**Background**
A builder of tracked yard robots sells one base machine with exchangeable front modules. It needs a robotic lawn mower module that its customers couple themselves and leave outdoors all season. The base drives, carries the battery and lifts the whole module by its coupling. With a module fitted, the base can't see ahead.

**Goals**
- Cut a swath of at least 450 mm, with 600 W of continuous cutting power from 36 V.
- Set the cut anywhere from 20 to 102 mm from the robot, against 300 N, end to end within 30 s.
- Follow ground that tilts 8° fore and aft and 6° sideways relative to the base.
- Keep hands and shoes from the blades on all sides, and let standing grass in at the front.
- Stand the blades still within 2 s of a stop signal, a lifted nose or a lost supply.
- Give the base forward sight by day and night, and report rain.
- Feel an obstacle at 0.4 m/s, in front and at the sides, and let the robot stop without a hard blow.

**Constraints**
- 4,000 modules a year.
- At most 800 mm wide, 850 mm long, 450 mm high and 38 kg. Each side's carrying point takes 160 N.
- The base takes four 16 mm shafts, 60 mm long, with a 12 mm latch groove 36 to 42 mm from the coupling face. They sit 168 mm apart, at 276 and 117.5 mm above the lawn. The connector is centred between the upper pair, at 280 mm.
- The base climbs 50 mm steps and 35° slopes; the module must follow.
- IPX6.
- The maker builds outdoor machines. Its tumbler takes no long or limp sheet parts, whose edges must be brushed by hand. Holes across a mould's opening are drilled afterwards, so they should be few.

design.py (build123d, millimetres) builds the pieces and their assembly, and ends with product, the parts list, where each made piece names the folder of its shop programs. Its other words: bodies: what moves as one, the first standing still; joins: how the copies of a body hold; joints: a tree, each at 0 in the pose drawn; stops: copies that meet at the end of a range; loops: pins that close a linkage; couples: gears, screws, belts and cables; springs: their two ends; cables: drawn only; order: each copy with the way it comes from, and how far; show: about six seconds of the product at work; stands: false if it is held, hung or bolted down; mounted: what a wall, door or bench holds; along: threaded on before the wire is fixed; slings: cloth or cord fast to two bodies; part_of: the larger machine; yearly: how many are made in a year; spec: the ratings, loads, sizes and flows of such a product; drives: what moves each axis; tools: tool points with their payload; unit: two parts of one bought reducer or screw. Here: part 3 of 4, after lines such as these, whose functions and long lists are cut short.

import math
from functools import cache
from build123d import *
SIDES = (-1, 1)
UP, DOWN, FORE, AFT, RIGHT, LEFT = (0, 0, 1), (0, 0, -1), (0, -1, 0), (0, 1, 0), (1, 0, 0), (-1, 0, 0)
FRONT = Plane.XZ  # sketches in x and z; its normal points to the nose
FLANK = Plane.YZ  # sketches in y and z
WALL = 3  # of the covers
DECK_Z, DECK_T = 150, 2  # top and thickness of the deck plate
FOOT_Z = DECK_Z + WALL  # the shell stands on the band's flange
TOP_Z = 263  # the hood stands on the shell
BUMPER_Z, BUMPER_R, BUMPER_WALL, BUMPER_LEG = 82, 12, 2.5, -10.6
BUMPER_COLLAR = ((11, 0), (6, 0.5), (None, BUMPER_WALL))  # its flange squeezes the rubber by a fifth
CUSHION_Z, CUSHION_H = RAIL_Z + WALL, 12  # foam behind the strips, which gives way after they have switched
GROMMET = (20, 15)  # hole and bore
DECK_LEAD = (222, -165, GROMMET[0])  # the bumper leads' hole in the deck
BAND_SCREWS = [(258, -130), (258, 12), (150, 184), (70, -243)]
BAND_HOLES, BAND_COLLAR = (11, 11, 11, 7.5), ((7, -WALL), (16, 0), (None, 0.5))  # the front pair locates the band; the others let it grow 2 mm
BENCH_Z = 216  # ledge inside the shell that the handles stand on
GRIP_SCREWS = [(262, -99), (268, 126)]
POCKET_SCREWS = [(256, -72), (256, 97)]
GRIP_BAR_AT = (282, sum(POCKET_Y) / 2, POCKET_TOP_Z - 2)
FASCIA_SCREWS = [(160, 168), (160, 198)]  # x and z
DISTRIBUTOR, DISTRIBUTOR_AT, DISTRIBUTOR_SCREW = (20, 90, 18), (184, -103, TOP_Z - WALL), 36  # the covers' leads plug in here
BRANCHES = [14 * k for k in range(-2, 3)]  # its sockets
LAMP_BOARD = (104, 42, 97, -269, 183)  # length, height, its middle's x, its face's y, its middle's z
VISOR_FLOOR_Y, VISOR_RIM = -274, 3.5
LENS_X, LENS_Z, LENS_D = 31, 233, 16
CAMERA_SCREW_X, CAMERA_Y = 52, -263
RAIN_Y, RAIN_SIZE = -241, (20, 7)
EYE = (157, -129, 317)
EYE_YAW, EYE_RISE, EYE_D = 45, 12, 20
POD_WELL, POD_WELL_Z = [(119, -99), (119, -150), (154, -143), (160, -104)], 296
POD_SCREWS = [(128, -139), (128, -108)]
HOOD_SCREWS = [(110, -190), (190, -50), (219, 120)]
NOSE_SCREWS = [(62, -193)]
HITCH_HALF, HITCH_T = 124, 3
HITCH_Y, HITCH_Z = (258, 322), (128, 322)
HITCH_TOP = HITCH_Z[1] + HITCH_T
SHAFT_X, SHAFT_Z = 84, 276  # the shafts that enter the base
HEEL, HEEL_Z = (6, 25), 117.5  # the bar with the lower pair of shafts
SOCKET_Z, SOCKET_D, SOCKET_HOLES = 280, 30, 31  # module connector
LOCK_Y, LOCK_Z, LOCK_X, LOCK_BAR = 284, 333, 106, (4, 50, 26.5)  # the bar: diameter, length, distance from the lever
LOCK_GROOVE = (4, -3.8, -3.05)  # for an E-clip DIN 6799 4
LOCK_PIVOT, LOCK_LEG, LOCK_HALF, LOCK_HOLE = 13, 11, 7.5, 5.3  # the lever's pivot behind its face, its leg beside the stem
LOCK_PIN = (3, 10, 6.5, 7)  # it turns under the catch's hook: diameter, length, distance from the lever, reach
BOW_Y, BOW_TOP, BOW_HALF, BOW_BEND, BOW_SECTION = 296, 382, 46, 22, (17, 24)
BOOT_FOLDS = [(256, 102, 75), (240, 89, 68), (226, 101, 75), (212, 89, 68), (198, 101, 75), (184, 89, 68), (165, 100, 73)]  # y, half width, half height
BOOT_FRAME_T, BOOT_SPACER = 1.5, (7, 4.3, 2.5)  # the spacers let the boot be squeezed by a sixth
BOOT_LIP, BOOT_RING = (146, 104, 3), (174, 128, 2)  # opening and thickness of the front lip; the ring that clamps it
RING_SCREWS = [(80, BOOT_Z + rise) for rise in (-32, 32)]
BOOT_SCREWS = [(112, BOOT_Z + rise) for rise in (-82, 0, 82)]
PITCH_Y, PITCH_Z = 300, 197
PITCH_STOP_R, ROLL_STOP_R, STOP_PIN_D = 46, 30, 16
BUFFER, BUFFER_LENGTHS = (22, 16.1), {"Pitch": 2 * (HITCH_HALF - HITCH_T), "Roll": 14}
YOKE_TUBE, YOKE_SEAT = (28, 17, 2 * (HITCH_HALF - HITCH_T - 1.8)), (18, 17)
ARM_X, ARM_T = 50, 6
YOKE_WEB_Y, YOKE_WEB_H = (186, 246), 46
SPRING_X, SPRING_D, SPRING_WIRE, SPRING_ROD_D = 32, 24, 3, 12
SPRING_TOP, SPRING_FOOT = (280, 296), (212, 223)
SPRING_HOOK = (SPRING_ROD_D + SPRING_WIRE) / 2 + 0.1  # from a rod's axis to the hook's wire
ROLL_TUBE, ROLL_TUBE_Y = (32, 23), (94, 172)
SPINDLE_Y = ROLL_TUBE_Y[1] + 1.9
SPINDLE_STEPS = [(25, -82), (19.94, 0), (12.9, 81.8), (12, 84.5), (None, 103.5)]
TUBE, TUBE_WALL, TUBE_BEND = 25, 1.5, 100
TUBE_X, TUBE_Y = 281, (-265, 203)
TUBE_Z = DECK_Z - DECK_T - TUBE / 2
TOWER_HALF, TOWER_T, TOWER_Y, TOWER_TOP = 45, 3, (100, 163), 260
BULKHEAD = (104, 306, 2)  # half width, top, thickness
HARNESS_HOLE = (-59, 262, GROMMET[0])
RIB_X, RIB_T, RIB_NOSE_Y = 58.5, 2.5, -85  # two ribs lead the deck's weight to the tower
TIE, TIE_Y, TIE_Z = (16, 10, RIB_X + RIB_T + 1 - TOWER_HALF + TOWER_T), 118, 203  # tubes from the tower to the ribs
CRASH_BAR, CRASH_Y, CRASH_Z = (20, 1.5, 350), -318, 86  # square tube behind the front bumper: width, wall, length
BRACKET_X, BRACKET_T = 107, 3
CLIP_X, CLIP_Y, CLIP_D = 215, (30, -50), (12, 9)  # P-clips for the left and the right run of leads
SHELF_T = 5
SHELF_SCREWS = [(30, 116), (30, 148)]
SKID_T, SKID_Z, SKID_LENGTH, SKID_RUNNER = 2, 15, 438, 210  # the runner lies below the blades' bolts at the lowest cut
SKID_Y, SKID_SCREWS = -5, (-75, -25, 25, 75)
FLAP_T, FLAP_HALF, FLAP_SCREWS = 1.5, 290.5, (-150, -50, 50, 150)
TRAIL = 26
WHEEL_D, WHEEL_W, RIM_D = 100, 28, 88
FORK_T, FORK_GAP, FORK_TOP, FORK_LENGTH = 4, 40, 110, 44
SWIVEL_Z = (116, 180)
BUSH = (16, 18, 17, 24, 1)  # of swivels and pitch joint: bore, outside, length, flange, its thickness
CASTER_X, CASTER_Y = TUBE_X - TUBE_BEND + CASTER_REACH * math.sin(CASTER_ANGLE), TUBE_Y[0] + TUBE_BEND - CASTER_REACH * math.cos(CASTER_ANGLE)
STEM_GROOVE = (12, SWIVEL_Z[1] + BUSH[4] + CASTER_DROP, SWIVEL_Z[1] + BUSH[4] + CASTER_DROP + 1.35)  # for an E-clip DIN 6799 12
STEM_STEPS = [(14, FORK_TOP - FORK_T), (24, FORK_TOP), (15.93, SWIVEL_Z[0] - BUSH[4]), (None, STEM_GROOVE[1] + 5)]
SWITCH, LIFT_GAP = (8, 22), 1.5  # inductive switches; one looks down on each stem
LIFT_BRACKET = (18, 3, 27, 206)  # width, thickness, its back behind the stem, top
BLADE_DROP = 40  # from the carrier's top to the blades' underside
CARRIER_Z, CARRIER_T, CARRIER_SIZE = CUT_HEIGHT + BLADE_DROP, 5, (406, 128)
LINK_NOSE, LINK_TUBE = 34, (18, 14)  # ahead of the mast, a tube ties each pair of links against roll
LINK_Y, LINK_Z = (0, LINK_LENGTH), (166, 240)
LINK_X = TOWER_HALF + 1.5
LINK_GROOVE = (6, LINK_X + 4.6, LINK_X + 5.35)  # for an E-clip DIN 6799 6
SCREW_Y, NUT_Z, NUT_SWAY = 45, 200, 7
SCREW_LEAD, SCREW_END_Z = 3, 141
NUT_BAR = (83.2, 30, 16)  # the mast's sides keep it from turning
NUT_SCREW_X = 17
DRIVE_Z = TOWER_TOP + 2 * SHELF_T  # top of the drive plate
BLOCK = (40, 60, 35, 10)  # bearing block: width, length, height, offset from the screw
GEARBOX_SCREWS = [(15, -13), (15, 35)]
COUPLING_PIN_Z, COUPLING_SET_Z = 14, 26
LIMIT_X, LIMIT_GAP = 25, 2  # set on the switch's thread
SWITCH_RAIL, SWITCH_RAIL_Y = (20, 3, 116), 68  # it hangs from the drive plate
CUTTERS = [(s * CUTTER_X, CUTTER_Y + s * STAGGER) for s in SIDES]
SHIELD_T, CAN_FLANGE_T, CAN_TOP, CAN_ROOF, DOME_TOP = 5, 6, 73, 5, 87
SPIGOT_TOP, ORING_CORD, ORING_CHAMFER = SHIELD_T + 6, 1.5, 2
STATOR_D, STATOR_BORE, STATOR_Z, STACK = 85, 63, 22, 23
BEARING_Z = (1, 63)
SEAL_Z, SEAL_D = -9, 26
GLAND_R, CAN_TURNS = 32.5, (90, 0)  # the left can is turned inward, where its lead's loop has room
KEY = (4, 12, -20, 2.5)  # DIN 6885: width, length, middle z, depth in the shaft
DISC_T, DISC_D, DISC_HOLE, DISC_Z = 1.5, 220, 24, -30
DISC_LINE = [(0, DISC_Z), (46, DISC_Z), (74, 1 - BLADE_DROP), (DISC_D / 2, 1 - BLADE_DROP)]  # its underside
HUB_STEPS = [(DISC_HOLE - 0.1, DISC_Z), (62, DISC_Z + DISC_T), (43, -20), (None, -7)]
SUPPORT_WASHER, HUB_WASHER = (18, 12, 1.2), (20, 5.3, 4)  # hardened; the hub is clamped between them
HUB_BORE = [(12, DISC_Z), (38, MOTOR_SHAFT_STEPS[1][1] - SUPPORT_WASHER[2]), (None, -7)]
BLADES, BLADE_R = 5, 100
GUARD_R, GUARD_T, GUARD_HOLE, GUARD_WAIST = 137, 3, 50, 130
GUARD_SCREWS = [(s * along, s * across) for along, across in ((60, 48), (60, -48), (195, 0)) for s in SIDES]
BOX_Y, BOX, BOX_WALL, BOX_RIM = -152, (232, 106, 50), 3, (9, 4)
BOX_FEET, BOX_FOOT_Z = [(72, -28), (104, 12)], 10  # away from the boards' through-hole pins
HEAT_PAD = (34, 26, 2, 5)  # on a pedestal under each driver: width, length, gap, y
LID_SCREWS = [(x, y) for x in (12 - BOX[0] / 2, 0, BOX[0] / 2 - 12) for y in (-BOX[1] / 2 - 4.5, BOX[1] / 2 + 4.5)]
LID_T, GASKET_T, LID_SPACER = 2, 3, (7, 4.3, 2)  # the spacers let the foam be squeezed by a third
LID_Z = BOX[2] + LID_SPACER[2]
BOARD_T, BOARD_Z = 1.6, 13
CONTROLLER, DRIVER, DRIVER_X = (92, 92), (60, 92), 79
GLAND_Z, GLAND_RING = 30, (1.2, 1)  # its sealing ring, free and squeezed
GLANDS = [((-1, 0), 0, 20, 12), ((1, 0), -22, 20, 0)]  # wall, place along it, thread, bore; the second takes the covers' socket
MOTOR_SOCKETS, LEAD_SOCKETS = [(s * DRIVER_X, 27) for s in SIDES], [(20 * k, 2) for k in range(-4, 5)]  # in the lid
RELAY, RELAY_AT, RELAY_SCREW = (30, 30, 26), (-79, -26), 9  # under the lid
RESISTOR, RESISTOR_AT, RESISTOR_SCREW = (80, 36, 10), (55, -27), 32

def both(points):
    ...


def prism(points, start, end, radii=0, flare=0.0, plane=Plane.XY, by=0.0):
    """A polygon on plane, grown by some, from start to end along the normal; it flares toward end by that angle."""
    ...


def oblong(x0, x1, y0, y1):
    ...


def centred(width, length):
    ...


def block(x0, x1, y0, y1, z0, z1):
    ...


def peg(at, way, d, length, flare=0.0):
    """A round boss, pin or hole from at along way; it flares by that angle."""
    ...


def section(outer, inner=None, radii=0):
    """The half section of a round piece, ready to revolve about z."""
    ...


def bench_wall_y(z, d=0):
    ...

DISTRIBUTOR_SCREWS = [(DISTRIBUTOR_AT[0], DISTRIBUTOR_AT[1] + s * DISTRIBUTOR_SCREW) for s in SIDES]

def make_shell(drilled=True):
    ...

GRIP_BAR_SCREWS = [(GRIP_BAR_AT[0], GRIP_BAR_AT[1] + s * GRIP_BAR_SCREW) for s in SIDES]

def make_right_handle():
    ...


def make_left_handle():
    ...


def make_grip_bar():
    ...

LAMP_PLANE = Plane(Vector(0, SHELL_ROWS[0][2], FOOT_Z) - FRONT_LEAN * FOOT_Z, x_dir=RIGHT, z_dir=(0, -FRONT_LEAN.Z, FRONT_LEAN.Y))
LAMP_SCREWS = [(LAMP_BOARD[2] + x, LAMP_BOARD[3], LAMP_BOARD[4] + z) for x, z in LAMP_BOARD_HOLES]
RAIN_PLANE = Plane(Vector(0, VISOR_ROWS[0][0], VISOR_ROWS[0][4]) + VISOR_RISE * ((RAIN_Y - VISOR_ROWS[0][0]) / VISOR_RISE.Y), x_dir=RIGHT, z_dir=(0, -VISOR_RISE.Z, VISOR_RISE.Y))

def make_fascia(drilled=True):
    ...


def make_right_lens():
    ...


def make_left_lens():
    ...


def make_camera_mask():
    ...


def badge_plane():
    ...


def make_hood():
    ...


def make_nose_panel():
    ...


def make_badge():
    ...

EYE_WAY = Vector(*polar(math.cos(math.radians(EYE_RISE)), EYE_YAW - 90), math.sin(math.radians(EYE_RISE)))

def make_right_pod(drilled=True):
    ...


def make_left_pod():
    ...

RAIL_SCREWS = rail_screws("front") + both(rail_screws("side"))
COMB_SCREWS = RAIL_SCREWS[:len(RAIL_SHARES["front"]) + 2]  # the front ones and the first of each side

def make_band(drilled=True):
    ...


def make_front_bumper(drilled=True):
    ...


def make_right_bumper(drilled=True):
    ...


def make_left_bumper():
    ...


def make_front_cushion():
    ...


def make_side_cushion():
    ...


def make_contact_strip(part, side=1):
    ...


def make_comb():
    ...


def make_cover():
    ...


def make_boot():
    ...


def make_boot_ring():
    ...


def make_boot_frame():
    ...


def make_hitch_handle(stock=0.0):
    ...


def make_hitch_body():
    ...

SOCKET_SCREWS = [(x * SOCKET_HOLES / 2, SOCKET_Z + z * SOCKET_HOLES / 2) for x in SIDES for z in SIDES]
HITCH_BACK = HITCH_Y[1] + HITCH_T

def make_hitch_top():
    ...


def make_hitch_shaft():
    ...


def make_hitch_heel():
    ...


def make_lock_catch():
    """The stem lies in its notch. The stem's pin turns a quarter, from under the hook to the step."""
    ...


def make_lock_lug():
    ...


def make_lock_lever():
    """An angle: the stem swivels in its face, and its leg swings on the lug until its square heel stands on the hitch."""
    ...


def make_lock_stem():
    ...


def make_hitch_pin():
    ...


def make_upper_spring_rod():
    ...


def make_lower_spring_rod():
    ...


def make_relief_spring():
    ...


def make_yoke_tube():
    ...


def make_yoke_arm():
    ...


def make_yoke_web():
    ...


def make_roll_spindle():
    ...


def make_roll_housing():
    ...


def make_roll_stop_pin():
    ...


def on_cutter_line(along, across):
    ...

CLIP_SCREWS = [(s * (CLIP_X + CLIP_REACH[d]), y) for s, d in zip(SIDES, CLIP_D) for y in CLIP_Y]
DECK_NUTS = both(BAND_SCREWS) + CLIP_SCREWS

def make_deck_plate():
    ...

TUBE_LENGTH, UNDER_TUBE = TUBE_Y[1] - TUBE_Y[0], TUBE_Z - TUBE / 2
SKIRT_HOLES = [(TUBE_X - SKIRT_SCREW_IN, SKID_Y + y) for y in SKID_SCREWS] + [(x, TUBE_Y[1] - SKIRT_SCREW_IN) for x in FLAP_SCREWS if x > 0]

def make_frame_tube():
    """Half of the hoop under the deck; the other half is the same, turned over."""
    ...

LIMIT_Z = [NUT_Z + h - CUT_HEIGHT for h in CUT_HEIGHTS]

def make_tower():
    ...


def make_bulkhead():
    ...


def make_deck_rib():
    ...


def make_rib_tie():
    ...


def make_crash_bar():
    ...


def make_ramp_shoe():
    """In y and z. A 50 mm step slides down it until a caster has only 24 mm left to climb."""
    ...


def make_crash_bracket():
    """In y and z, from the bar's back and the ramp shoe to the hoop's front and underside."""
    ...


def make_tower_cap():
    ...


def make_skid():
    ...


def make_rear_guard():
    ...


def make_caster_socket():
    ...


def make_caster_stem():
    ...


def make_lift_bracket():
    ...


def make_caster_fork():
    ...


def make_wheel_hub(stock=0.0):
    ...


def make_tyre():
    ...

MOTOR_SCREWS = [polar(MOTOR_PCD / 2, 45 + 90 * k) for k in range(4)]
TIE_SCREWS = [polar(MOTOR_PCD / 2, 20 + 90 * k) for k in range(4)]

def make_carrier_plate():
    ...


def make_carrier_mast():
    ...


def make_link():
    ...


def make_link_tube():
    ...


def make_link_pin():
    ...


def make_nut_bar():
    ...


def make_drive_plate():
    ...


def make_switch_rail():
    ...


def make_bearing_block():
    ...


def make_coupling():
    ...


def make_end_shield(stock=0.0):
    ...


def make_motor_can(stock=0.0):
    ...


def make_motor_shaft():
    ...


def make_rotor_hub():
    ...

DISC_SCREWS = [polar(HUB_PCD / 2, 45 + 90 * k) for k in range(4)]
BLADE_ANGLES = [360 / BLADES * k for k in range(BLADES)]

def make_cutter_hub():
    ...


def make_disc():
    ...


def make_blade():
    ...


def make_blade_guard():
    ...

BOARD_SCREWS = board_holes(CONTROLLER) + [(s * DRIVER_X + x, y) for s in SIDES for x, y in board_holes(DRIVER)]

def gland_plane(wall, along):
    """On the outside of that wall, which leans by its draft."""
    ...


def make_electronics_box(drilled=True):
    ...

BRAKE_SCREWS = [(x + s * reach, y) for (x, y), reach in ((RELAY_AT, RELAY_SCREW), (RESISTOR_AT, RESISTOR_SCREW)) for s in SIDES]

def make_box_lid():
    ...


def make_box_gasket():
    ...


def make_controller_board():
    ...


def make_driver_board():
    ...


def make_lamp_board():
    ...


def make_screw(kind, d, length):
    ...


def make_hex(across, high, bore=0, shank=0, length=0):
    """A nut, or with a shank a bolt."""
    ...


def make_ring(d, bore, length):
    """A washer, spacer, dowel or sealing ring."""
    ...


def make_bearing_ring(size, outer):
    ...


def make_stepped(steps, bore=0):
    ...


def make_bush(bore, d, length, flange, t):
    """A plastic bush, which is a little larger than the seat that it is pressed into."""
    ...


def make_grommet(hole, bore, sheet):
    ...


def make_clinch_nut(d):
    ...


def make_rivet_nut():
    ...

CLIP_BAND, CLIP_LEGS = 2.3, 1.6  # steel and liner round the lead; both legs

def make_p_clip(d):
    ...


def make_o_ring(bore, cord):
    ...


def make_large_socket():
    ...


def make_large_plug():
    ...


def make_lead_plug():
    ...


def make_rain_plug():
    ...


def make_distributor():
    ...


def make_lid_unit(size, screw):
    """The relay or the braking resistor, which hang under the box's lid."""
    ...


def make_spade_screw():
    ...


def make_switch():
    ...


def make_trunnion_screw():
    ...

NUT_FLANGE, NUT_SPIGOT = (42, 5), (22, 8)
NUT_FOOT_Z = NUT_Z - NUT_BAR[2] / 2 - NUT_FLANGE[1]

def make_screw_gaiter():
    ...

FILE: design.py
@cache
def make_e_clip(groove_d, d, t):
    with BuildPart() as clip:
        with BuildSketch():
            Circle(d / 2)
            Circle(groove_d / 2, mode=Mode.SUBTRACT)
            Rectangle(d, 0.85 * groove_d, align=(Align.MIN, Align.CENTER), mode=Mode.SUBTRACT)
        extrude(amount=t)
    return clip.part


@cache
def make_gland(d, bore):
    with BuildPart() as gland:
        add([make_hex(d + 4, 4, 0, d, 9), Pos(0, 0, 7) * make_hex(d + 4, 10)])
        revolve(section([(d / 2, 0), (d / 2, 17), (d / 2 + 1.5, 17), (d / 2 + 1, 22), (bore / 2 + 1, 25)]), Axis.Z)
        Hole(bore / 2)
    return gland.part


SHAFT_SEAL_D = 15  # shaft diameter
SHAFT_SEAL_OD = 26  # outer diameter, of the housing's bore
SHAFT_SEAL_W = 7  # width
SHAFT_SEAL_DUST = 0  # dust lips: 0 for type A, 1 for type AS


def make_shaft_seal_seal():
    r, h, w = SHAFT_SEAL_D / 2, (SHAFT_SEAL_OD - SHAFT_SEAL_D) / 2, SHAFT_SEAL_W  # h is the room between shaft and housing
    ring = [(0.93, 0), (1, 0.1), (1, 0.9), (0.93, 1), (0.76, 1), (0.72, 0.95), (0.72, 0.28)]
    # the lip touches the shaft at 0.72 of the width: steep (45 deg) on the oil side, shallow (25 deg) on the air side
    lip = [(0.3, 0.28), (0.25, 0.42), (0.3, 0.56), (0.3, 0.76), (0.36, 0.8), (0.36, 0.88), (0.3, 0.95), (0.23, 0.95), (0, 0.72), (0.205, 0.28), (0.22, 0)]
    with BuildPart() as seal:
        with BuildSketch(Plane.XZ):
            with BuildLine():
                Polyline(*[(r + a * h, b * w) for a, b in ring], *[(r + a * w, b * w) for a, b in lip], close=True)
            make_face()
            with Locations((r + 0.34 * w, 0.66 * w)):
                Circle(0.07 * w)  # the garter spring, in its groove, a little to the air side of the edge
            if SHAFT_SEAL_DUST:
                with BuildLine():
                    Polyline(*[(r + a * w, b * w) for a, b in [(0.25, 0.02), (0.25, 0.2), (0, 0.1), (0, 0.04)]], close=True)
                make_face()
        revolve(axis=Axis.Z)
    return seal.part


WAVE_WASHER_OD = 34.6  # outer diameter
WAVE_WASHER_ID = 29  # inner diameter
WAVE_WASHER_T = 0.4  # sheet thickness
WAVE_WASHER_HIGH = 1.7  # working height, as drawn


def wave_washer_helper(radius):
    turns = [math.radians(10 * i) for i in range(36)]
    wave = (WAVE_WASHER_HIGH - WAVE_WASHER_T) / 2
    return Edge.make_spline([(radius * math.cos(a), radius * math.sin(a), wave + wave * math.cos(3 * a)) for a in turns], periodic=True)


def make_wave_washer_washer():
    with BuildPart() as washer:
        sheet = Face.make_surface_from_curves(wave_washer_helper(WAVE_WASHER_ID / 2), wave_washer_helper(WAVE_WASHER_OD / 2))  # the waved underside
        extrude(sheet, amount=WAVE_WASHER_T, dir=(0, 0, 1))
    return washer.part

def make_module_connector():
    with BuildPart() as socket:
        add([prism(centred(40, 40), 0, 3, 4), make_stepped(((SOCKET_D, -10), (33, 0), (None, 24)))])
        add([peg((0, 0, 24), DOWN, 28, 16), peg((0, 0, -10), UP, 17.1, 6), *[peg((x, z - SOCKET_Z, 0), UP, 4.5, 3) for x, z in SOCKET_SCREWS]], mode=Mode.SUBTRACT)
        add([peg((x, 3, 8), UP, 5, 12) for x in (-6, 6)] + [peg((x, y, 8), UP, 1.5, 10) for x in (-6, -2, 2, 6) for y in (-4, -8)] + [block(-1.5, 1.5, 12, 15, 8, 24)])  # power pins, signal pins, key
    return socket.part


def make_stator_stack():
    with BuildPart() as stack_:
        add(make_ring(STATOR_D, STATOR_BORE, STACK))
        with Locations((0, 0, STACK / 2)), PolarLocations(STATOR_BORE / 2, 18):
            Box(2.4, 1.2, STACK, mode=Mode.SUBTRACT)  # slot mouths
    return stack_.part


def make_stator_windings():
    with BuildPart() as windings:
        for z in (-5.5, STACK):
            add(Pos(0, 0, z) * make_ring(STATOR_D - 4.4, STATOR_BORE + 2.6, 5.5))
        with Locations((0, 0, -5.5), (0, 0, STACK + 5.5)), PolarLocations(36.5, 18):
            Box(10, 1, 8, mode=Mode.SUBTRACT)  # between the coils
    return windings.part


def make_hall_board():
    with BuildPart() as card:
        add(make_ring(77, STATOR_BORE + 1, 1.2))
        add(block(-40, 40, 0, 40, -1, 2), mode=Mode.SUBTRACT)
        add(block(-6, 6, -36, -32, 1, 5))  # plug of the Hall sensors and the thermistor
    return card.part


def make_magnet_rotor():
    with BuildPart() as rotor:
        add(make_ring(STATOR_BORE - 1.2, 51, STACK + 4))
        with Locations((0, 0, STACK / 2 + 2)), PolarLocations(STATOR_BORE / 2, 20):
            Box(6, 0.5, STACK + 4, mode=Mode.SUBTRACT)  # between the magnets
    return rotor.part


def make_key():
    with BuildPart() as key:
        with BuildSketch(FLANK.offset(6 - KEY[3])):
            with Locations((0, KEY[2])):
                SlotOverall(KEY[1], KEY[0], 90)
        extrude(amount=KEY[0])
    return key.part


def make_gearmotor():
    with BuildPart() as motor:
        add([prism(oblong(-20, 20, -18, 40), 0, 33, 4), peg((0, 0, 0), DOWN, 13, 1), peg((0, 40, 17), AFT, 31.5, 52), peg((0, 92, 17), AFT, 26, 8)])
        add([peg((x, y, 0), UP, 4, 6) for x, y in both(GEARBOX_SCREWS)] + [peg((0, 0, -1), UP, 8.1, 13)], mode=Mode.SUBTRACT)
    return motor.part


def make_gearmotor_shaft():
    with BuildPart() as shaft:
        add(peg((0, 0, -15), UP, 8, 26.9))
        add(block(-5, 5, -5, -3, -15, -3), mode=Mode.SUBTRACT)
    return shaft.part


def make_lead_screw():
    with BuildPart() as screw:
        add(make_stepped(((12, SCREW_END_Z - DRIVE_Z), (10.01, 0), (None, 18))))
        add(peg((-6, 0, COUPLING_PIN_Z), RIGHT, 3, 12), mode=Mode.SUBTRACT)
    return screw.part


def make_lead_nut():
    with BuildPart() as nut:
        add(make_stepped(((NUT_SPIGOT[0], -NUT_FLANGE[1] - NUT_SPIGOT[1]), (NUT_FLANGE[0], -NUT_FLANGE[1]), (21.95, 0), (None, 18)), 12.1))
        with Locations((-NUT_SCREW_X, 0), (NUT_SCREW_X, 0)):
            Hole(2.25)
    return nut.part


def make_stereo_camera():
    with BuildPart() as camera:
        add([prism(centred(92, 24), -17, 7, 3), block(-57, 57, -9, 1, -2, 0), *[peg((x, 0, 7), UP, LENS_D, 6) for x in (-LENS_X, LENS_X)]])
        add([peg((x, -4, -3), UP, 3.2, 4) for x in (-CAMERA_SCREW_X, CAMERA_SCREW_X)] + [peg((x, 0, 12), UP, 8, 2, 40) for x in (-LENS_X, LENS_X)], mode=Mode.SUBTRACT)
    return camera.part


def make_rain_sensor():
    with BuildPart() as sensor:
        add([prism(centred(*RAIN_SIZE), 0, 1, 3), peg((0, 0, 0), DOWN, 4.9, 8), *[block(x - 2.5, x + 2.5, -1.5, 1.5, 1, 1.5) for x in (-4, 4)]])
    return sensor.part


def make_heat_pad():
    with BuildPart() as pad:
        add(prism(centred(*HEAT_PAD[:2]), 0, 1.25 * HEAT_PAD[2]))  # the board squeezes it by a fifth
    return pad.part


# Places. A screw's head, a nut or a flange lies toward way.

def on(at, way=UP, along=None):
    return Plane(at, x_dir=along, z_dir=way).location


CARRIER = Pos(0, 0, CARRIER_Z)
MOTORS = [Pos(x, y, CARRIER_Z) for x, y in CUTTERS]
CANS = [m * Rot(0, 0, turn) for m, turn in zip(MOTORS, CAN_TURNS)]
CASTERS = [Pos(s * CASTER_X, CASTER_Y) for s in SIDES]
WHEELS = [c * on((0, TRAIL, WHEEL_D / 2), RIGHT) for c in CASTERS]
LOCKS = [on((s * LOCK_X, LOCK_Y, LOCK_Z), (s, 0, 0), (0, s, 0)) for s in SIDES]
LOCK_PIVOTS = [lock * on((LOCK_LEG + 2 * HITCH_T + 1, 0, -LOCK_PIVOT), RIGHT, DOWN) for lock in LOCKS]  # under the screw's head
LINKS = [(s, z) for z in LINK_Z for s in SIDES]
LINK_PINS = [(y, z) for y in LINK_Y for z in LINK_Z]
PIN_Z = (PITCH_Z, PITCH_Z - PITCH_STOP_R)
BLADE_SEATS = [m * Rot(0, 0, a) * Pos(BLADE_R, 0) for m in MOTORS for a in BLADE_ANGLES]
DRIVE = Pos(0, SCREW_Y, DRIVE_Z)
CASE = Pos(0, BOX_Y, DECK_Z)
GLAND_HOLES = [CASE * gland_plane(wall, along).location for wall, along, d, bore in GLANDS]
GLAND_SEATS = [hole * Pos(0, 0, GLAND_RING[1]) for hole in GLAND_HOLES]
LID = CASE * Pos(0, 0, LID_Z + LID_T)
MOTOR_HOLES, LEAD_HOLES = [[LID * Pos(x, y) for x, y in places] for places in (MOTOR_SOCKETS, LEAD_SOCKETS)]
MOTOR_SEATS, LEAD_SEATS = [[hole * Pos(0, 0, GLAND_RING[1]) for hole in holes] for holes in (MOTOR_HOLES, LEAD_HOLES)]
BRANCH_SEATS = [Pos(*DISTRIBUTOR_AT) * on((-DISTRIBUTOR[0] / 2, y, -DISTRIBUTOR[2] / 2), LEFT) for y in BRANCHES]
LIFT_Z, LIMIT_Y = STEM_STEPS[-1][1] + LIFT_GAP, SCREW_Y + NUT_BAR[1] / 2 + LIMIT_GAP  # the switches' tips
SPRING_WAY = (Vector(0, *SPRING_TOP) - Vector(0, *SPRING_FOOT)).normalized()
SPRING_ENDS = [(Vector(s * SPRING_X, *SPRING_FOOT) - SPRING_WAY * SPRING_HOOK, Vector(s * SPRING_X, *SPRING_TOP) + SPRING_WAY * SPRING_HOOK) for s in SIDES]
EYES = [(Vector(s * EYE[0], *EYE[1:]), Vector(s * EYE_WAY.X, EYE_WAY.Y, EYE_WAY.Z)) for s in SIDES]
LAMP_BACK_Y = LAMP_BOARD[3] + BOARD_T
UNDER_DECK = DECK_Z - DECK_T
TUBE_OUT_X, TUBE_OUT_Y = TUBE_X + TUBE / 2, TUBE_Y[1] + TUBE / 2
SKIRT_SEATS = [on((s * x, y, UNDER_TUBE), DOWN) for holes in (SKIRT_HOLES[:len(SKID_SCREWS)], SKIRT_HOLES[len(SKID_SCREWS):]) for s in SIDES for x, y in holes]

if __name__ == "__main__":
    assembly = Compound(children=[
        Location() * make_hitch_body(),  # Hitch body-1
        Location() * make_hitch_top(),  # Hitch top-1
        *[on((s * SHAFT_X, HITCH_BACK, z), AFT) * make_hitch_shaft() for z in (SHAFT_Z, HEEL_Z) for s in SIDES],  # Hitch shaft
        Pos(0, HITCH_BACK - HEEL[0] / 2, HEEL_Z) * make_hitch_heel(),  # Hitch heel-1
        *[on((x, HITCH_Y[0] + HITCH_T, z), AFT) * make_clinch_nut(4) for x, z in both(BOOT_SCREWS)],  # Clinch nut
        *[on((x, HITCH_Y[1], z), FORE) * make_clinch_nut(4) for x, z in SOCKET_SCREWS],  # Clinch nut
        *[pivot * Pos(0, 0, -HITCH_T) * make_lock_lug() for pivot in LOCK_PIVOTS],  # Lock lug
        *[lock * Pos(0, 0, LOCK_PIN[2] - HITCH_T / 2) * make_lock_catch() for lock in LOCKS],  # Lock catch
        *[lock * make_lock_lever() for lock in LOCKS],  # Lock lever
        *[pivot * make_screw("button", 5, 16) for pivot in LOCK_PIVOTS],  # Pivot screw
        *[pivot * Pos(0, 0, -HITCH_T - 1) * make_ring(10, 5.3, 1) for pivot in LOCK_PIVOTS],  # Friction washer
        *[pivot * Pos(0, 0, -2 * HITCH_T - 1.55) * make_ring(10, 5.3, 0.5) for pivot in LOCK_PIVOTS],  # Pivot spring washer
        *[pivot * on((0, 0, -2 * HITCH_T - 1.6), DOWN) * make_hex(8, 6.2, 5) for pivot in LOCK_PIVOTS],  # Pivot nut
        on((-HITCH_HALF, *SPRING_TOP), RIGHT) * make_upper_spring_rod(),  # Upper spring rod-1
        *[on((0, PITCH_Y, z), RIGHT) * make_hitch_pin() for z in PIN_Z],  # Hitch pin
        *[on((s * HITCH_HALF, PITCH_Y, z), (s, 0, 0)) * make_ring(24, 8.4, 2) for z in PIN_Z for s in SIDES],  # Pin washer
        *[on((s * (HITCH_HALF + 2), PITCH_Y, PIN_Z[0]), (s, 0, 0), UP) * make_spade_screw() for s in SIDES],  # Spade screw
        *[on((s * (HITCH_HALF + 2), PITCH_Y, PIN_Z[1]), (s, 0, 0)) * make_hex(13, 5.3, 0, 8, 16) for s in SIDES],  # Pin bolt
        on((-BUFFER_LENGTHS["Pitch"] / 2, PITCH_Y, PIN_Z[1]), RIGHT) * make_ring(*BUFFER, BUFFER_LENGTHS["Pitch"]),  # Pitch buffer-1
        *[on(foot, SPRING_WAY, SPRING_WAY.cross(Vector(RIGHT))) * make_relief_spring() for foot, top in SPRING_ENDS],  # Relief spring
        Pos(0, BOW_Y, HITCH_TOP) * make_hitch_handle(),  # Hitch handle-1
        *[on((s * BOW_HALF, BOW_Y, HITCH_Z[1]), DOWN) * make_screw("cap", 6, 12) for s in SIDES],  # Handle screw
        on((0, HITCH_BACK, SOCKET_Z), AFT, LEFT) * make_module_connector(),  # Module connector-1
        on((0, HITCH_BACK, SOCKET_Z), AFT, LEFT) * make_stepped(((19, -28), (17, -10), (None, -4))),  # Harness plug-1
        *[on((x, HITCH_BACK + 3, z), AFT) * make_screw("button", 4, 10) for x, z in SOCKET_SCREWS],  # Connector screw
        Location() * make_boot(),  # Boot-1
        *[on((x, HITCH_Y[0], z), FORE) * make_ring(*BOOT_SPACER) for x, z in both(BOOT_SCREWS)],  # Boot spacer
        Location() * make_boot_frame(),  # Boot frame-1
        *[on((x, HITCH_Y[0] - BOOT_SPACER[2] - BOOT_FRAME_T, z), FORE) * make_screw("button", 4, 10) for x, z in both(BOOT_SCREWS)],  # Boot screw
        Location() * make_boot_ring(),  # Boot ring-1
        *[on((x, BOOT_FOLDS[-1][0], z), AFT) * make_ring(*BOOT_SPACER) for x, z in both(RING_SCREWS)],  # Boot spacer
        *[on((x, BOOT_FOLDS[-1][0] + BOOT_SPACER[2] + BOOT_RING[2], z), AFT) * make_clinch_nut(4) for x, z in both(RING_SCREWS)],  # Clinch nut
        *[on((x, TOWER_Y[1], z), FORE) * make_screw("button", 4, 10) for x, z in both(RING_SCREWS)],  # Ring screw
        Location() * make_cover(),  # Connection cover-1
        *[lock * make_lock_stem() for lock in LOCKS],  # Lock stem
        *[lock * on((-LOCK_BAR[1] / 2, 0, LOCK_BAR[2]), RIGHT) * make_ring(LOCK_BAR[0], 0, LOCK_BAR[1]) for lock in LOCKS],  # Lock bar
        *[lock * on((-LOCK_PIN[3], 0, LOCK_PIN[2]), RIGHT) * make_ring(LOCK_PIN[0], 0, LOCK_PIN[1]) for lock in LOCKS],  # Lock pin
        *[lock * Pos(0, 0, 0.05) * make_ring(12, 6.4, 0.5) for lock in LOCKS],  # Lock washer
        *[lock * Pos(0, 0, LOCK_GROOVE[1] + 0.03) * Rot(0, 0, -90) * make_e_clip(4, 9, 0.7) for lock in LOCKS],  # Lock clip

        on((-YOKE_TUBE[2] / 2, PITCH_Y, PITCH_Z), RIGHT) * make_yoke_tube(),  # Yoke tube-1
        *[FLANK.offset(x).location * make_yoke_arm() for x in (-ARM_X - ARM_T, ARM_X)],  # Yoke arm
        *[on((0, y + ARM_T, PITCH_Z), FORE, RIGHT) * make_yoke_web() for y in YOKE_WEB_Y],  # Yoke web
        on((0, SPINDLE_Y, PITCH_Z), FORE) * make_roll_spindle(),  # Roll spindle-1
        on((-ARM_X - ARM_T - 3, *SPRING_FOOT), RIGHT) * make_lower_spring_rod(),  # Lower spring rod-1
        *[on((s * YOKE_TUBE[2] / 2, PITCH_Y, PITCH_Z), (s, 0, 0)) * make_bush(*BUSH) for s in SIDES],  # Pitch bush
        on((0, SPINDLE_Y - SPINDLE_STEPS[2][1], PITCH_Z), FORE) * make_ring(37, 13, 3),  # Spindle washer-1
        on((0, SPINDLE_Y - SPINDLE_STEPS[2][1] - 3, PITCH_Z), FORE) * make_hex(18, 14.4, 12),  # Spindle nut-1

        Location() * make_deck_plate(),  # Deck plate-1
        *[place * make_frame_tube() for place in (Pos(0, 0, TUBE_Z) * Rot(0, 180, 0), Pos(0, 0, TUBE_Z))],  # Frame tube
        Location() * make_tower(),  # Tower-1
        on((0, TOWER_Y[1] + BULKHEAD[2], 0), FORE, RIGHT) * make_bulkhead(),  # Bulkhead-1
        Pos(0, 0, TOWER_TOP) * make_tower_cap(),  # Tower cap-1
        on((0, ROLL_TUBE_Y[0], PITCH_Z), AFT) * make_roll_housing(),  # Roll housing-1
        on((-ROLL_STOP_R, TOWER_Y[0], PITCH_Z), AFT) * make_roll_stop_pin(),  # Roll stop pin-1
        on((-ROLL_STOP_R, YOKE_WEB_Y[0] - 4, PITCH_Z), AFT) * make_ring(*BUFFER, BUFFER_LENGTHS["Roll"]),  # Roll buffer-1
        *[FLANK.offset(x).location * make_deck_rib() for x in (-RIB_X - RIB_T, RIB_X)],  # Deck rib
        *[on((s * (TOWER_HALF - TOWER_T), TIE_Y, TIE_Z), (s, 0, 0)) * make_rib_tie() for s in SIDES],  # Rib tie
        *[FLANK.offset(x).location * make_crash_bracket() for x in (-BRACKET_X - BRACKET_T, BRACKET_X)],  # Crash bracket
        on((0, CRASH_Y, CRASH_Z), RIGHT, AFT) * make_crash_bar(),  # Crash bar-1
        *[Pos(s * (BRACKET_X + BRACKET_T / 2), 0) * make_ramp_shoe() for s in SIDES],  # Ramp shoe
        *[on((x, y, UNDER_DECK), DOWN) * make_clinch_nut(5) for x, y in DECK_NUTS],  # Deck nut
        *[Pos(-CLIP_X, y, DECK_Z) * Rot(0, 0, 180) * make_p_clip(CLIP_D[0]) for y in CLIP_Y],  # Harness clip
        *[Pos(CLIP_X, y, DECK_Z) * make_p_clip(CLIP_D[1]) for y in CLIP_Y],  # Lead clip
        *[Pos(x, y, DECK_Z + CLIP_LEGS) * make_screw("button", 5, 8) for x, y in CLIP_SCREWS],  # Clip screw
        *[on((0, y, PITCH_Z), way) * make_bush(20, 23, 21.5, 30, 1.5) for y, way in zip(ROLL_TUBE_Y, (FORE, AFT))],  # Roll bush
        on((HARNESS_HOLE[0], TOWER_Y[1], HARNESS_HOLE[1]), FORE) * make_grommet(GROMMET[0], CLIP_D[0], BULKHEAD[2]),  # Harness grommet-1
        *[Pos(x, y, DECK_Z) * make_grommet(*GROMMET, DECK_T) for x, y, d in both([DECK_LEAD])],  # Grommet
        *[seat * make_rivet_nut() for seat in SKIRT_SEATS],  # Rivet nut
        *[Pos(s * TUBE_OUT_X, SKID_Y) * Rot(0, 0, 90 - 90 * s) * make_skid() for s in SIDES],  # Skid
        Pos(0, TUBE_OUT_Y) * Rot(0, 0, 90) * make_rear_guard(),  # Rear guard-1
        *[seat * Pos(0, 0, t) * make_screw("button", 6, 16) for seat, t in zip(SKIRT_SEATS, [SKID_T] * 8 + [FLAP_T] * 4)],  # Skirt screw

        *[c * make_caster_socket() for c in CASTERS],  # Caster socket
        *[c * on((0, 0, z), way) * make_bush(*BUSH) for c in CASTERS for z, way in zip(SWIVEL_Z, (DOWN, UP))],  # Swivel bush
        *[c * make_lift_bracket() for c in CASTERS],  # Lift bracket
        *[c * on((0, 0, LIFT_Z), DOWN) * make_switch() for c in CASTERS],  # Lift switch
        *[c * Pos(0, 0, LIFT_BRACKET[3]) * make_hex(13, 4, 8) for c in CASTERS],  # Lift switch nut
        *[c * make_caster_stem() for c in CASTERS],  # Caster stem
        *[c * Pos(0, 0, STEM_GROOVE[1] + 0.03) * make_e_clip(12, 23, 1.3) for c in CASTERS],  # Stem clip
        *[c * make_caster_fork() for c in CASTERS],  # Caster fork
        *[w * make_wheel_hub() for w in WHEELS],  # Wheel hub
        *[w * make_tyre() for w in WHEELS],  # Tyre
        *[w * Pos(0, 0, z) * make_bearing_ring(608, True) for w in WHEELS for z in (-WHEEL_W / 2, WHEEL_W / 2 - 7)],  # Wheel outer ring
        *[w * Pos(0, 0, z) * make_bearing_ring(608, False) for w in WHEELS for z in (-WHEEL_W / 2, WHEEL_W / 2 - 7)],  # Wheel inner ring
        *[w * Pos(0, 0, 7 - WHEEL_W / 2) * make_ring(12, 8.2, WHEEL_W - 14) for w in WHEELS],  # Middle spacer
        *[w * Pos(0, 0, z) * make_ring(12, 8.2, (FORK_GAP - WHEEL_W) / 2) for w in WHEELS for z in (-FORK_GAP / 2, WHEEL_W / 2)],  # Side spacer
        *[w * on((0, 0, -FORK_GAP / 2 - FORK_T), DOWN) * make_hex(13, 5.3, 0, 8, 60) for w in WHEELS],  # Axle bolt
        *[w * Pos(0, 0, FORK_GAP / 2 + FORK_T) * make_hex(13, 9.2, 8) for w in WHEELS],  # Axle nut

        CARRIER * make_carrier_plate(),  # Carrier plate-1
        Location() * make_carrier_mast(),  # Carrier mast-1
        *[on((s * LINK_X, sum(LINK_Y) / 2, z), (s, 0, 0), AFT) * make_link() for s, z in LINKS],  # Link
        *[on((-LINK_X, LINK_Y[0] - LINK_NOSE, z), RIGHT) * make_link_tube() for z in LINK_Z],  # Link tube
        *[on((s * LINK_X, y, z), (-s, 0, 0)) * make_bush(8, 10, 5.5, 15, 1) for s, z in LINKS for y in LINK_Y],  # Link bush
        *[on((0, y, z), RIGHT) * make_link_pin() for y, z in LINK_PINS],  # Link pin
        *[on((s * (LINK_GROOVE[1] + 0.03), y, z), (s, 0, 0), DOWN) * make_e_clip(6, 12, 0.7) for y, z in LINK_PINS for s in SIDES],  # Link clip
        Pos(0, 0, DRIVE_Z - SHELF_T) * make_drive_plate(),  # Drive plate-1
        on((LIMIT_X, SWITCH_RAIL_Y + SWITCH_RAIL[1], 0), FORE, RIGHT) * make_switch_rail(),  # Switch rail-1
        *[Pos(x, y, DRIVE_Z) * make_screw("cap", 5, 10) for x, y in both(SHELF_SCREWS)],  # Drive plate screw
        DRIVE * make_bearing_block(),  # Bearing block-1
        DRIVE * make_bearing_ring(6000, True),  # Screw outer ring-1
        DRIVE * make_bearing_ring(6000, False),  # Screw inner ring-1
        DRIVE * make_lead_screw(),  # Lead screw-1
        DRIVE * make_coupling(),  # Coupling-1
        DRIVE * on((-8, 0, COUPLING_PIN_Z), RIGHT) * make_ring(3, 0, 16),  # Coupling pin-1
        DRIVE * on((0, -9, COUPLING_SET_Z), FORE) * make_stepped(((4, -6), (None, 0))),  # Set screw-1
        DRIVE * Pos(0, 0, BLOCK[2]) * make_gearmotor(),  # Height motor-1
        DRIVE * Pos(0, 0, BLOCK[2]) * make_gearmotor_shaft(),  # Height motor shaft-1
        *[DRIVE * on((x, y, -SHELF_T), DOWN) * make_screw("cap", 4, 45) for x, y in both(GEARBOX_SCREWS)],  # Gearbox screw
        Pos(0, SCREW_Y, NUT_Z) * make_nut_bar(),  # Nut bar-1
        Pos(0, SCREW_Y, NUT_Z - NUT_BAR[2] / 2) * make_lead_nut(),  # Lead nut-1
        Pos(0, SCREW_Y, NUT_FOOT_Z) * make_screw_gaiter(),  # Screw gaiter-1
        *[on((s * NUT_SCREW_X, SCREW_Y, NUT_FOOT_Z), DOWN) * make_screw("cap", 4, 16) for s in SIDES],  # Nut screw
        *[on((s * NUT_BAR[0] / 2, SCREW_Y, NUT_Z), (s, 0, 0)) * make_trunnion_screw() for s in SIDES],  # Trunnion screw
        *[on((LIMIT_X, LIMIT_Y, z), FORE) * make_switch() for z in LIMIT_Z],  # Limit switch
        *[on((LIMIT_X, SWITCH_RAIL_Y + SWITCH_RAIL[1], z), AFT, UP) * make_hex(13, 4, 8) for z in LIMIT_Z],  # Limit switch nut

        *[m * make_end_shield() for m in MOTORS],  # End shield
        *[can * make_motor_can() for can in CANS],  # Motor can
        *[m * Pos(0, 0, STATOR_Z) * make_stator_stack() for m in MOTORS],  # Stator
        *[m * Pos(0, 0, STATOR_Z) * make_stator_windings() for m in MOTORS],  # Windings
        *[can * Pos(0, 0, STATOR_Z + STACK + 5.5) * make_hall_board() for can in CANS],  # Hall board
        *[m * Pos(0, 0, STATOR_Z - 2) * make_magnet_rotor() for m in MOTORS],  # Rotor
        *[m * make_rotor_hub() for m in MOTORS],  # Rotor hub
        *[m * make_motor_shaft() for m in MOTORS],  # Motor shaft
        *[m * Pos(0, 0, z) * make_bearing_ring(6202, True) for m in MOTORS for z in BEARING_Z],  # Motor outer ring
        *[m * Pos(0, 0, z) * make_bearing_ring(6202, False) for m in MOTORS for z in BEARING_Z],  # Motor inner ring
        *[m * Pos(0, 0, BEARING_Z[1] + 11) * make_wave_washer_washer() for m in MOTORS],  # Wave washer
        *[m * Pos(0, 0, SEAL_Z) * make_shaft_seal_seal() for m in MOTORS],  # Shaft seal
        *[m * Pos(0, 0, SHIELD_T + ORING_CORD / 2) * make_o_ring(STATOR_D, ORING_CORD) for m in MOTORS],  # Motor O-ring
        *[can * Pos(0, -GLAND_R, CAN_TOP) * make_ring(20, 16, GLAND_RING[0]) for can in CANS],  # Small gland ring
        *[can * Pos(0, -GLAND_R, CAN_TOP + GLAND_RING[1]) * make_stepped(((16, -8), (19, 0), (15, 4), (19, 7), (14, 21), (None, 25)), 9) for can in CANS],  # Motor gland
        *[m * on((x, y, 0), DOWN) * make_screw("button", 4, 12) for m in MOTORS for x, y in TIE_SCREWS],  # Tie screw
        *[m * Pos(x, y, SHIELD_T + CAN_FLANGE_T) * make_screw("cap", 5, 16) for m in MOTORS for x, y in MOTOR_SCREWS],  # Motor screw
        *[m * Pos(0, 0, HUB_BORE[1][1]) * make_ring(*SUPPORT_WASHER) for m in MOTORS],  # Support washer
        *[m * make_key() for m in MOTORS],  # Key
        *[m * make_cutter_hub() for m in MOTORS],  # Cutter hub
        *[m * on((0, 0, HUB_STEPS[0][1]), DOWN) * make_ring(*HUB_WASHER) for m in MOTORS],  # Hub washer
        *[m * on((0, 0, HUB_STEPS[0][1] - HUB_WASHER[2]), DOWN) * make_ring(9, 5.4, 1.8) for m in MOTORS],  # Hub lock washer
        *[m * on((0, 0, HUB_STEPS[0][1] - HUB_WASHER[2] - 1.8), DOWN) * make_screw("cap", 5, 16) for m in MOTORS],  # Hub screw
        *[m * make_disc() for m in MOTORS],  # Disc
        *[m * on((x, y, DISC_LINE[0][1]), DOWN) * make_screw("button", 5, 10) for m in MOTORS for x, y in DISC_SCREWS],  # Disc screw
        *[b * Pos(0, 0, DISC_LINE[-1][1] + DISC_T) * make_clinch_nut(4) for b in BLADE_SEATS],  # Blade nut
        *[b * Pos(0, 0, -BLADE_DROP) * make_blade() for b in BLADE_SEATS],  # Blade
        *[b * on((0, 0, DISC_LINE[-1][1]), DOWN) * make_stepped(((4, -5), (7, 0), (11, 1.1), (8, 2.4), (None, 3.4))) for b in BLADE_SEATS],  # Blade bolt
        CARRIER * make_blade_guard(),  # Blade guard-1
        *[CARRIER * on((*on_cutter_line(*p), -CARRIER_T - GUARD_T), DOWN) * make_screw("button", 4, 8) for p in GUARD_SCREWS],  # Guard screw

        CASE * make_electronics_box(),  # Electronics box-1
        *[CASE * on((x, y, -DECK_T), DOWN) * make_screw("tapping", 4.2, 9.5) for x, y in both(BOX_FEET)],  # Box screw
        *[CASE * Pos(s * DRIVER_X, HEAT_PAD[3], BOARD_Z - HEAT_PAD[2]) * make_heat_pad() for s in SIDES],  # Heat pad
        CASE * Pos(0, 0, BOARD_Z) * make_controller_board(),  # Controller board-1
        *[CASE * Pos(s * DRIVER_X, 0, BOARD_Z) * make_driver_board() for s in SIDES],  # Driver board
        *[CASE * Pos(x, y, BOARD_Z + BOARD_T) * make_screw("tapping", 2.9, 6.5) for x, y in BOARD_SCREWS],  # Board screw
        GLAND_SEATS[0] * make_gland(*GLANDS[0][2:]),  # Large gland-1
        GLAND_SEATS[1] * make_large_socket(),  # Cover socket-1
        GLAND_SEATS[1] * make_large_plug(),  # Cover plug-1
        *[seat * make_large_socket() for seat in MOTOR_SEATS],  # Motor socket
        *[seat * make_large_plug() for seat in MOTOR_SEATS],  # Motor plug
        *[hole * make_ring(24, 20, GLAND_RING[0]) for hole in GLAND_HOLES + MOTOR_HOLES],  # Large gland ring
        *[hole * Pos(0, 0, -t - 3.5) * make_hex(24, 3.5, 20) for holes, t in ((GLAND_HOLES, BOX_WALL), (MOTOR_HOLES, LID_T)) for hole in holes],  # Large gland nut
        *[seat * make_stepped(((8, -8), (14, 0), (7, 2.5), (None, 10))) for seat in LEAD_SEATS],  # Lead socket
        *[hole * make_ring(14, 8, GLAND_RING[0]) for hole in LEAD_HOLES],  # Socket gland ring
        *[hole * on((0, 0, -LID_T), DOWN) * make_hex(13, 4, 8) for hole in LEAD_HOLES],  # Lead socket nut
        *[seat * make_lead_plug() for seat in LEAD_SEATS],  # Lead plug
        LID * Pos(*RELAY_AT, -LID_T) * make_lid_unit(RELAY, RELAY_SCREW),  # Cutter relay-1
        LID * Pos(*RESISTOR_AT, -LID_T) * make_lid_unit(RESISTOR, RESISTOR_SCREW),  # Braking resistor-1
        *[LID * Pos(x, y) * make_screw("button", 4, 8) for x, y in BRAKE_SCREWS],  # Sealing screw
        CASE * Pos(0, 0, BOX[2]) * make_box_gasket(),  # Box gasket-1
        *[CASE * Pos(x, y, BOX[2]) * make_ring(*LID_SPACER) for x, y in LID_SCREWS],  # Lid spacer

        CASE * Pos(0, 0, LID_Z) * make_box_lid(),  # Box lid-1
        *[CASE * Pos(x, y, LID_Z + LID_T) * make_screw("tapping", 4.2, 13) for x, y in LID_SCREWS],  # Lid screw

        Location() * make_band(),  # Band-1
        *[Pos(x, y, FOOT_Z) * make_stepped(BAND_COLLAR, 5.3) for x, y in both(BAND_SCREWS)],  # Band collar
        *[Pos(x, y, FOOT_Z + BAND_COLLAR[-1][1]) * make_screw("button", 5, 8) for x, y in both(BAND_SCREWS)],  # Band screw
        Location() * make_front_cushion(),  # Front cushion-1
        *[place * make_side_cushion() for place in (Pos(0, 0, 2 * CUSHION_Z + CUSHION_H) * Rot(0, 180, 0), Location())],  # Side cushion
        Location() * make_contact_strip("front"),  # Front contact strip-1
        Location() * make_contact_strip("side", -1),  # Left contact strip-1
        Location() * make_contact_strip("side"),  # Right contact strip-1
        Location() * make_front_bumper(),  # Front bumper-1
        Location() * make_left_bumper(),  # Left bumper-1
        Location() * make_right_bumper(),  # Right bumper-1
        *[Pos(x, y, BUMPER_Z - BUMPER_R) * make_stepped(BUMPER_COLLAR, 4.3) for x, y in RAIL_SCREWS],  # Bumper collar
        Location() * make_comb(),  # Comb-1
        *[on((x, y, BUMPER_Z - BUMPER_R - WALL), DOWN) * make_screw("tapping", 4.2, 16) for x, y in COMB_SCREWS],  # Bumper screw
        *[on((x, y, BUMPER_Z - BUMPER_R), DOWN) * make_screw("tapping", 4.2, 16) for x, y in RAIL_SCREWS[len(COMB_SCREWS):]],  # Bumper screw
        Location() * make_shell(),  # Shell-1
        *[on((x, y, UNDER_DECK), DOWN) * make_screw("tapping", 5.5, 22) for x, y in both(POCKET_SCREWS)],  # Shell screw
        Location() * make_left_handle(),  # Left handle-1
        Location() * make_right_handle(),  # Right handle-1
        *[Pos(*at) * make_grip_bar() for at in both([GRIP_BAR_AT])],  # Grip bar
        *[on((s * x, y, GRIP_BAR_AT[2]), DOWN) * make_screw("tapping", 4.2, 22) for s in SIDES for x, y in GRIP_BAR_SCREWS],  # Grip screw
        Pos(*DISTRIBUTOR_AT) * make_distributor(),  # Cover distributor-1
        *[Pos(x, y, TOP_Z) * make_screw("button", 4, 8) for x, y in DISTRIBUTOR_SCREWS],  # Distributor screw
        *[seat * make_lead_plug() for seat in BRANCH_SEATS],  # Branch plug
        *[on((x, y, BENCH_Z - WALL), DOWN) * make_screw("tapping", 4.2, 16) for x, y in both(GRIP_SCREWS)],  # Cover screw
        *[on((x, y, TOP_Z - WALL), DOWN) * make_screw("tapping", 4.2, 16) for x, y in both(HOOD_SCREWS + NOSE_SCREWS)],  # Cover screw
        *[on((x, bench_wall_y(z, WALL) + 0.02, z), AFT) * make_screw("tapping", 4.2, 16) for x, z in both(FASCIA_SCREWS)],  # Cover screw
        *[on((x, y, POD_WELL_Z - WALL), DOWN) * make_screw("tapping", 4.2, 16) for x, y in both(POD_SCREWS)],  # Cover screw
        Location() * make_fascia(),  # Fascia-1
        LAMP_PLANE.location * make_left_lens(),  # Left lens-1
        LAMP_PLANE.location * make_right_lens(),  # Right lens-1
        *[on((s * LAMP_BOARD[2], LAMP_BACK_Y, LAMP_BOARD[4]), FORE, RIGHT) * make_lamp_board() for s in SIDES],  # Lamp board
        FRONT.offset(-VISOR_FLOOR_Y).location * make_camera_mask(),  # Camera mask-1
        on((0, CAMERA_Y, LENS_Z), FORE, RIGHT) * make_stereo_camera(),  # Stereo camera-1
        *[on((x, LAMP_BACK_Y, z), AFT) * make_screw("tapping", 2.9, 9.5) for x, y, z in both(LAMP_SCREWS)],  # Fascia screw
        *[on((s * CAMERA_SCREW_X, CAMERA_Y + 2, LENS_Z - 4), AFT) * make_screw("tapping", 2.9, 9.5) for s in SIDES],  # Fascia screw
        RAIN_PLANE.location * make_rain_sensor(),  # Rain sensor-1
        RAIN_PLANE.location * make_rain_plug(),  # Rain plug-1
        Location() * make_hood(),  # Hood-1
        Location() * make_nose_panel(),  # Nose panel-1
        badge_plane().location * make_badge(),  # Badge-1
        Location() * make_left_pod(),  # Left pod-1
        Location() * make_right_pod(),  # Right pod-1
        *[on(at, way) * make_stepped(((EYE_D - 3.1, -20), (EYE_D, 0), (None, 1.5))) for at, way in EYES],  # Ultrasonic sensor
    ])


def c(name, *numbers):
    """Copies by number."""
    return [f"{name}-{n}" for n in numbers or (1,)]


def upto(name, last, first=1):
    return c(name, *range(first, last + 1))


def share(name, k, count=1):
    """The copies of the left (k = 0) or right (k = 1) side."""
    return upto(name, count * (k + 1), count * k + 1)


def put(copies, way=None, travel=60, *then):
    if way is None:
        return {"put": copies}
    moves = [[round(v * travel, 2) for v in way], *map(list, then)]
    return {"put": copies, "path": moves} if then else {"put": copies, "from": [round(v, 4) for v in way], "travel": travel}


def group(name, steps, way, travel, *then):
    return [{"group": name, "steps": steps}, put(["@" + name], way, travel, *then)]


def made(material, finish, *names, **more):
    return {n: {"folder": n.lower().replace(" ", "_"), "material": material, "finish": finish, **more} for n in names}


def unit(bought, material, finish, grams, **more):
    return {"bought": bought, "material": material, "finish": finish, "grams": grams, **more}


def thread(male, d, pitch, z0, z1, x=0, y=0):
    return {"male": male, "d": d, "pitch": pitch, "from": [x, y, z0], "to": [x, y, z1]}


def hinge(name, parent, at, axis, **more):
    return {"name": name, "type": "hinge", "on": parent, "moves": name, "at": [round(v, 3) for v in at], "axis": list(axis), **more}


def cable(d, *points, body="deck", finish="black rubber"):
    """A cable through points, on the deck unless they name another body."""
    stops = [p if isinstance(p[0], str) else (body, p) for p in points]
    at = [Vector(*p) for _, p in stops]
    legs = [(b - a).normalized() for a, b in zip(at, at[1:])]
    ways = [legs[0], *[(a + b).normalized() for a, b in zip(legs, legs[1:])], legs[-1]]
    ways[1], ways[-2] = legs[0], legs[-1]
    return {"d": d, "finish": finish, "through": [[b, [round(v, 1) for v in p], [round(v, 3) for v in w]] for (b, _), p, w in zip(stops, at, ways)]}


CHARCOAL, YELLOW, BLACK, BLACK_PAINT = "#3f4046 plastic", "#f7dc0a plastic", "#1b1b1d plastic", "#1d1d1f paint"
STEEL, SIDE_NAMES = "mild steel S235", ("left", "right")
BLDC = "frameless brushless motor 85 x 23, wound for 36 V, 300 W at 3000 rpm, 1250 W peak, Hall sensors and thermistor"
GEARMOTOR = "worm gear motor 58 x 40, 24 V, 100 rpm, 0.65 N m, 50:1, Hall encoder, IP67"
COVER_CONNECTOR = "circular connector M20, 18 pins, keyed, IP68, socket and moulded plug"
MOTOR_CONNECTOR = "circular connector M20, 3 x 35 A and 6 signal pins, keyed, IP68, socket and moulded plug"
LEAD_CONNECTOR = "circular connector M8, keyed, IP67, panel socket and moulded plug"
BRANCH_CONNECTOR = "passive sensor distributor, 5 x M8, keyed, IP67, with trunk cable and moulded plugs"
MODULE_CONNECTOR = "flange connector IP67, keyed, 2 x 80 A and 8 signal pins, with a rear plug that clamps its cable"
RAIN_SENSOR = "rain sensor with two stainless electrodes, keyed M5 socket and plug, IP67"
PROXIMITY_SWITCH = "inductive proximity switch M8 x 1, 22 long, all metals, 4 mm, NPN normally open, 12 V, IP67"
LEAD_SCREW = "lead screw Tr12 x 3 with machined end and flanged bronze nut"

pieces = {
    **made("ASA", CHARCOAL, "Shell", "Hood", "Nose panel", "Fascia", "Band"),
    **made("ASA", YELLOW, "Left handle", "Right handle", "Left pod", "Right pod", "Grip bar"),
    **made("PP", BLACK, "Blade guard", "Connection cover"),
    **made("PA6", BLACK, "Comb", "Wheel hub"),
    **made("PC", "#f4f4ff plastic", "Left lens", "Right lens"),
    **made("acrylic", BLACK, "Camera mask", "Badge"),
    **made("TPU", "black rubber", "Tyre"),
    **made("rubber EPDM", "#2c2d31 plastic", "Front bumper", "Left bumper", "Right bumper", "Boot"),
    **made("foam", "black rubber", "Box gasket", "Front cushion", "Side cushion"),  # closed-cell EPDM
    **made(STEEL, BLACK_PAINT, "Hitch body", "Hitch top", "Hitch shaft", "Hitch heel", "Lock lug", "Lock catch", "Lock lever", "Upper spring rod", "Boot frame", "Boot ring", "Rear guard", "Carrier plate", "Carrier mast"),
    **made(STEEL, BLACK_PAINT, "Deck plate", "Frame tube", "Tower", "Bulkhead", "Tower cap", "Roll housing", "Roll stop pin", "Deck rib", "Rib tie", "Crash bar", "Crash bracket", "Ramp shoe", "Caster socket", "Lift bracket"),
    **made("structural steel S355", "#c8281e paint", "Skid"),
    **made(STEEL, "zinc steel", "Yoke tube", "Yoke arm", "Yoke web", "Lower spring rod", "Caster fork", "Link", "Link tube", "Switch rail"),
    **made("structural steel S355", "zinc steel", "Drive plate", "Roll spindle", "Caster stem"),
    **made("alloy steel 42CrMo4", "zinc steel", "Hitch pin"),
    **made("steel DC01", "zinc steel", "Disc"),
    **made("stainless steel 303", "stainless steel", "Link pin", "Coupling"),
    **made("stainless steel 303", "blackened steel", "Lock stem"),
    **made("stainless steel 420", "stainless steel", "Blade", "Motor shaft"),
    **made("spring steel", "zinc steel", "Relief spring"),
    **made("aluminium A380", "aluminium", "End shield", "Motor can", "Electronics box"),
    **made("aluminium A356", BLACK_PAINT, "Hitch handle"),
    **made("aluminium 6061-T6", "aluminium", "Rotor hub", "Cutter hub", "Bearing block", "Nut bar"),
    **made("aluminium 5052-H32", "aluminium", "Box lid"),
    **made("FR4", "green", "Controller board", "Driver board", "Lamp board"),
    "Stator": unit(BLDC, "laminated silicon steel", "steel", 291),
    "Windings": unit(BLDC, "copper, potted", "copper", 170),
    "Hall board": unit(BLDC, "glass-epoxy board", "green", 4),
    "Rotor": unit(BLDC, "steel ring with neodymium magnets", "nickel", 191),
    "Height motor": unit(GEARMOTOR, "zinc and steel", "grey zinc steel", 350, threads=[thread(False, 4, 0.7, 0, 6, x, y) for x, y in both(GEARBOX_SCREWS)]),
    "Height motor shaft": unit(GEARMOTOR, "steel C45", "steel", 10),
    "Lead screw": unit(LEAD_SCREW, "stainless steel", "stainless steel", 105),
    "Lead nut": unit(LEAD_SCREW, "bronze", "brass", 103),
    **{f"{n} switch": unit(PROXIMITY_SWITCH, "nickel-plated brass", "nickel", 8, threads=[thread(True, SWITCH[0], 1, 0, -SWITCH[1])]) for n in ("Limit", "Lift")},
    "Screw gaiter": unit("bellows 16 x 26 x 90 with a 21 mm cuff, for lead screws, nbr", "rubber", "black rubber", 11, flexible=True),
    "Cutter relay": unit("changeover power relay 60 V DC 80 A, coil 12 V 1.8 W", "PBT and copper", BLACK, 48, threads=[thread(False, 4, 0.7, 0, -8, s * RELAY_SCREW) for s in SIDES]),
    "Braking resistor": unit("flat aluminium-housed braking resistor 0.5 ohm, 1 kJ a pulse", "aluminium and ceramic", "aluminium", 70, threads=[thread(False, 4, 0.7, 0, -8, s * RESISTOR_SCREW) for s in SIDES]),
    "Sealing screw": unit("button head sealing screw M4 x 8 with O-ring", "stainless steel", "stainless steel", 1.3, threads=[thread(True, 4, 0.7, 0, -8)]),
    "Stereo camera": unit("stereo camera module, 62 mm base, 2 x 2 MP, H.264 over 100BASE-T1, 12 V 2 W, IP67", "aluminium and glass", "#55575c plastic", 70),
    "Ultrasonic sensor": unit("ultrasonic distance sensor 20 mm, 12 V, IP67", "PBT", "#303034 plastic", 12),
    "Rain sensor": unit(RAIN_SENSOR, "PBT and stainless steel", "#2a2a2d plastic", 2),
    "Rain plug": unit(RAIN_SENSOR, "TPU and plated copper", BLACK, 1),
    **{f"{n} contact strip": unit(f"ribbon switch 9 x 4 for safety edges, 24 V, 8k2 end resistor, IP67, {n.lower()}", "TPE with copper bands", "black rubber", 30) for n in ("Front", "Left", "Right")},
    "Module connector": unit(MODULE_CONNECTOR, "PA6 and plated copper", BLACK, 58),
    "Harness plug": unit(MODULE_CONNECTOR, "PA6 and plated copper", BLACK, 14),
    "Heat pad": unit("thermal gap pad 34 x 26 x 2.5", "silicone", "grey", 5),
    **{f"{n} buffer": unit(f"buffer sleeve 16 x {BUFFER[0]} x {length}, polyurethane rubber 90 Shore A", "polyurethane rubber", "black rubber", round(0.21 * length)) for n, length in BUFFER_LENGTHS.items()},
    "Grommet": unit("rubber grommet for a 20 mm hole, 20 x 15, 2 mm panel", "rubber", "black rubber", 2, flexible=True),
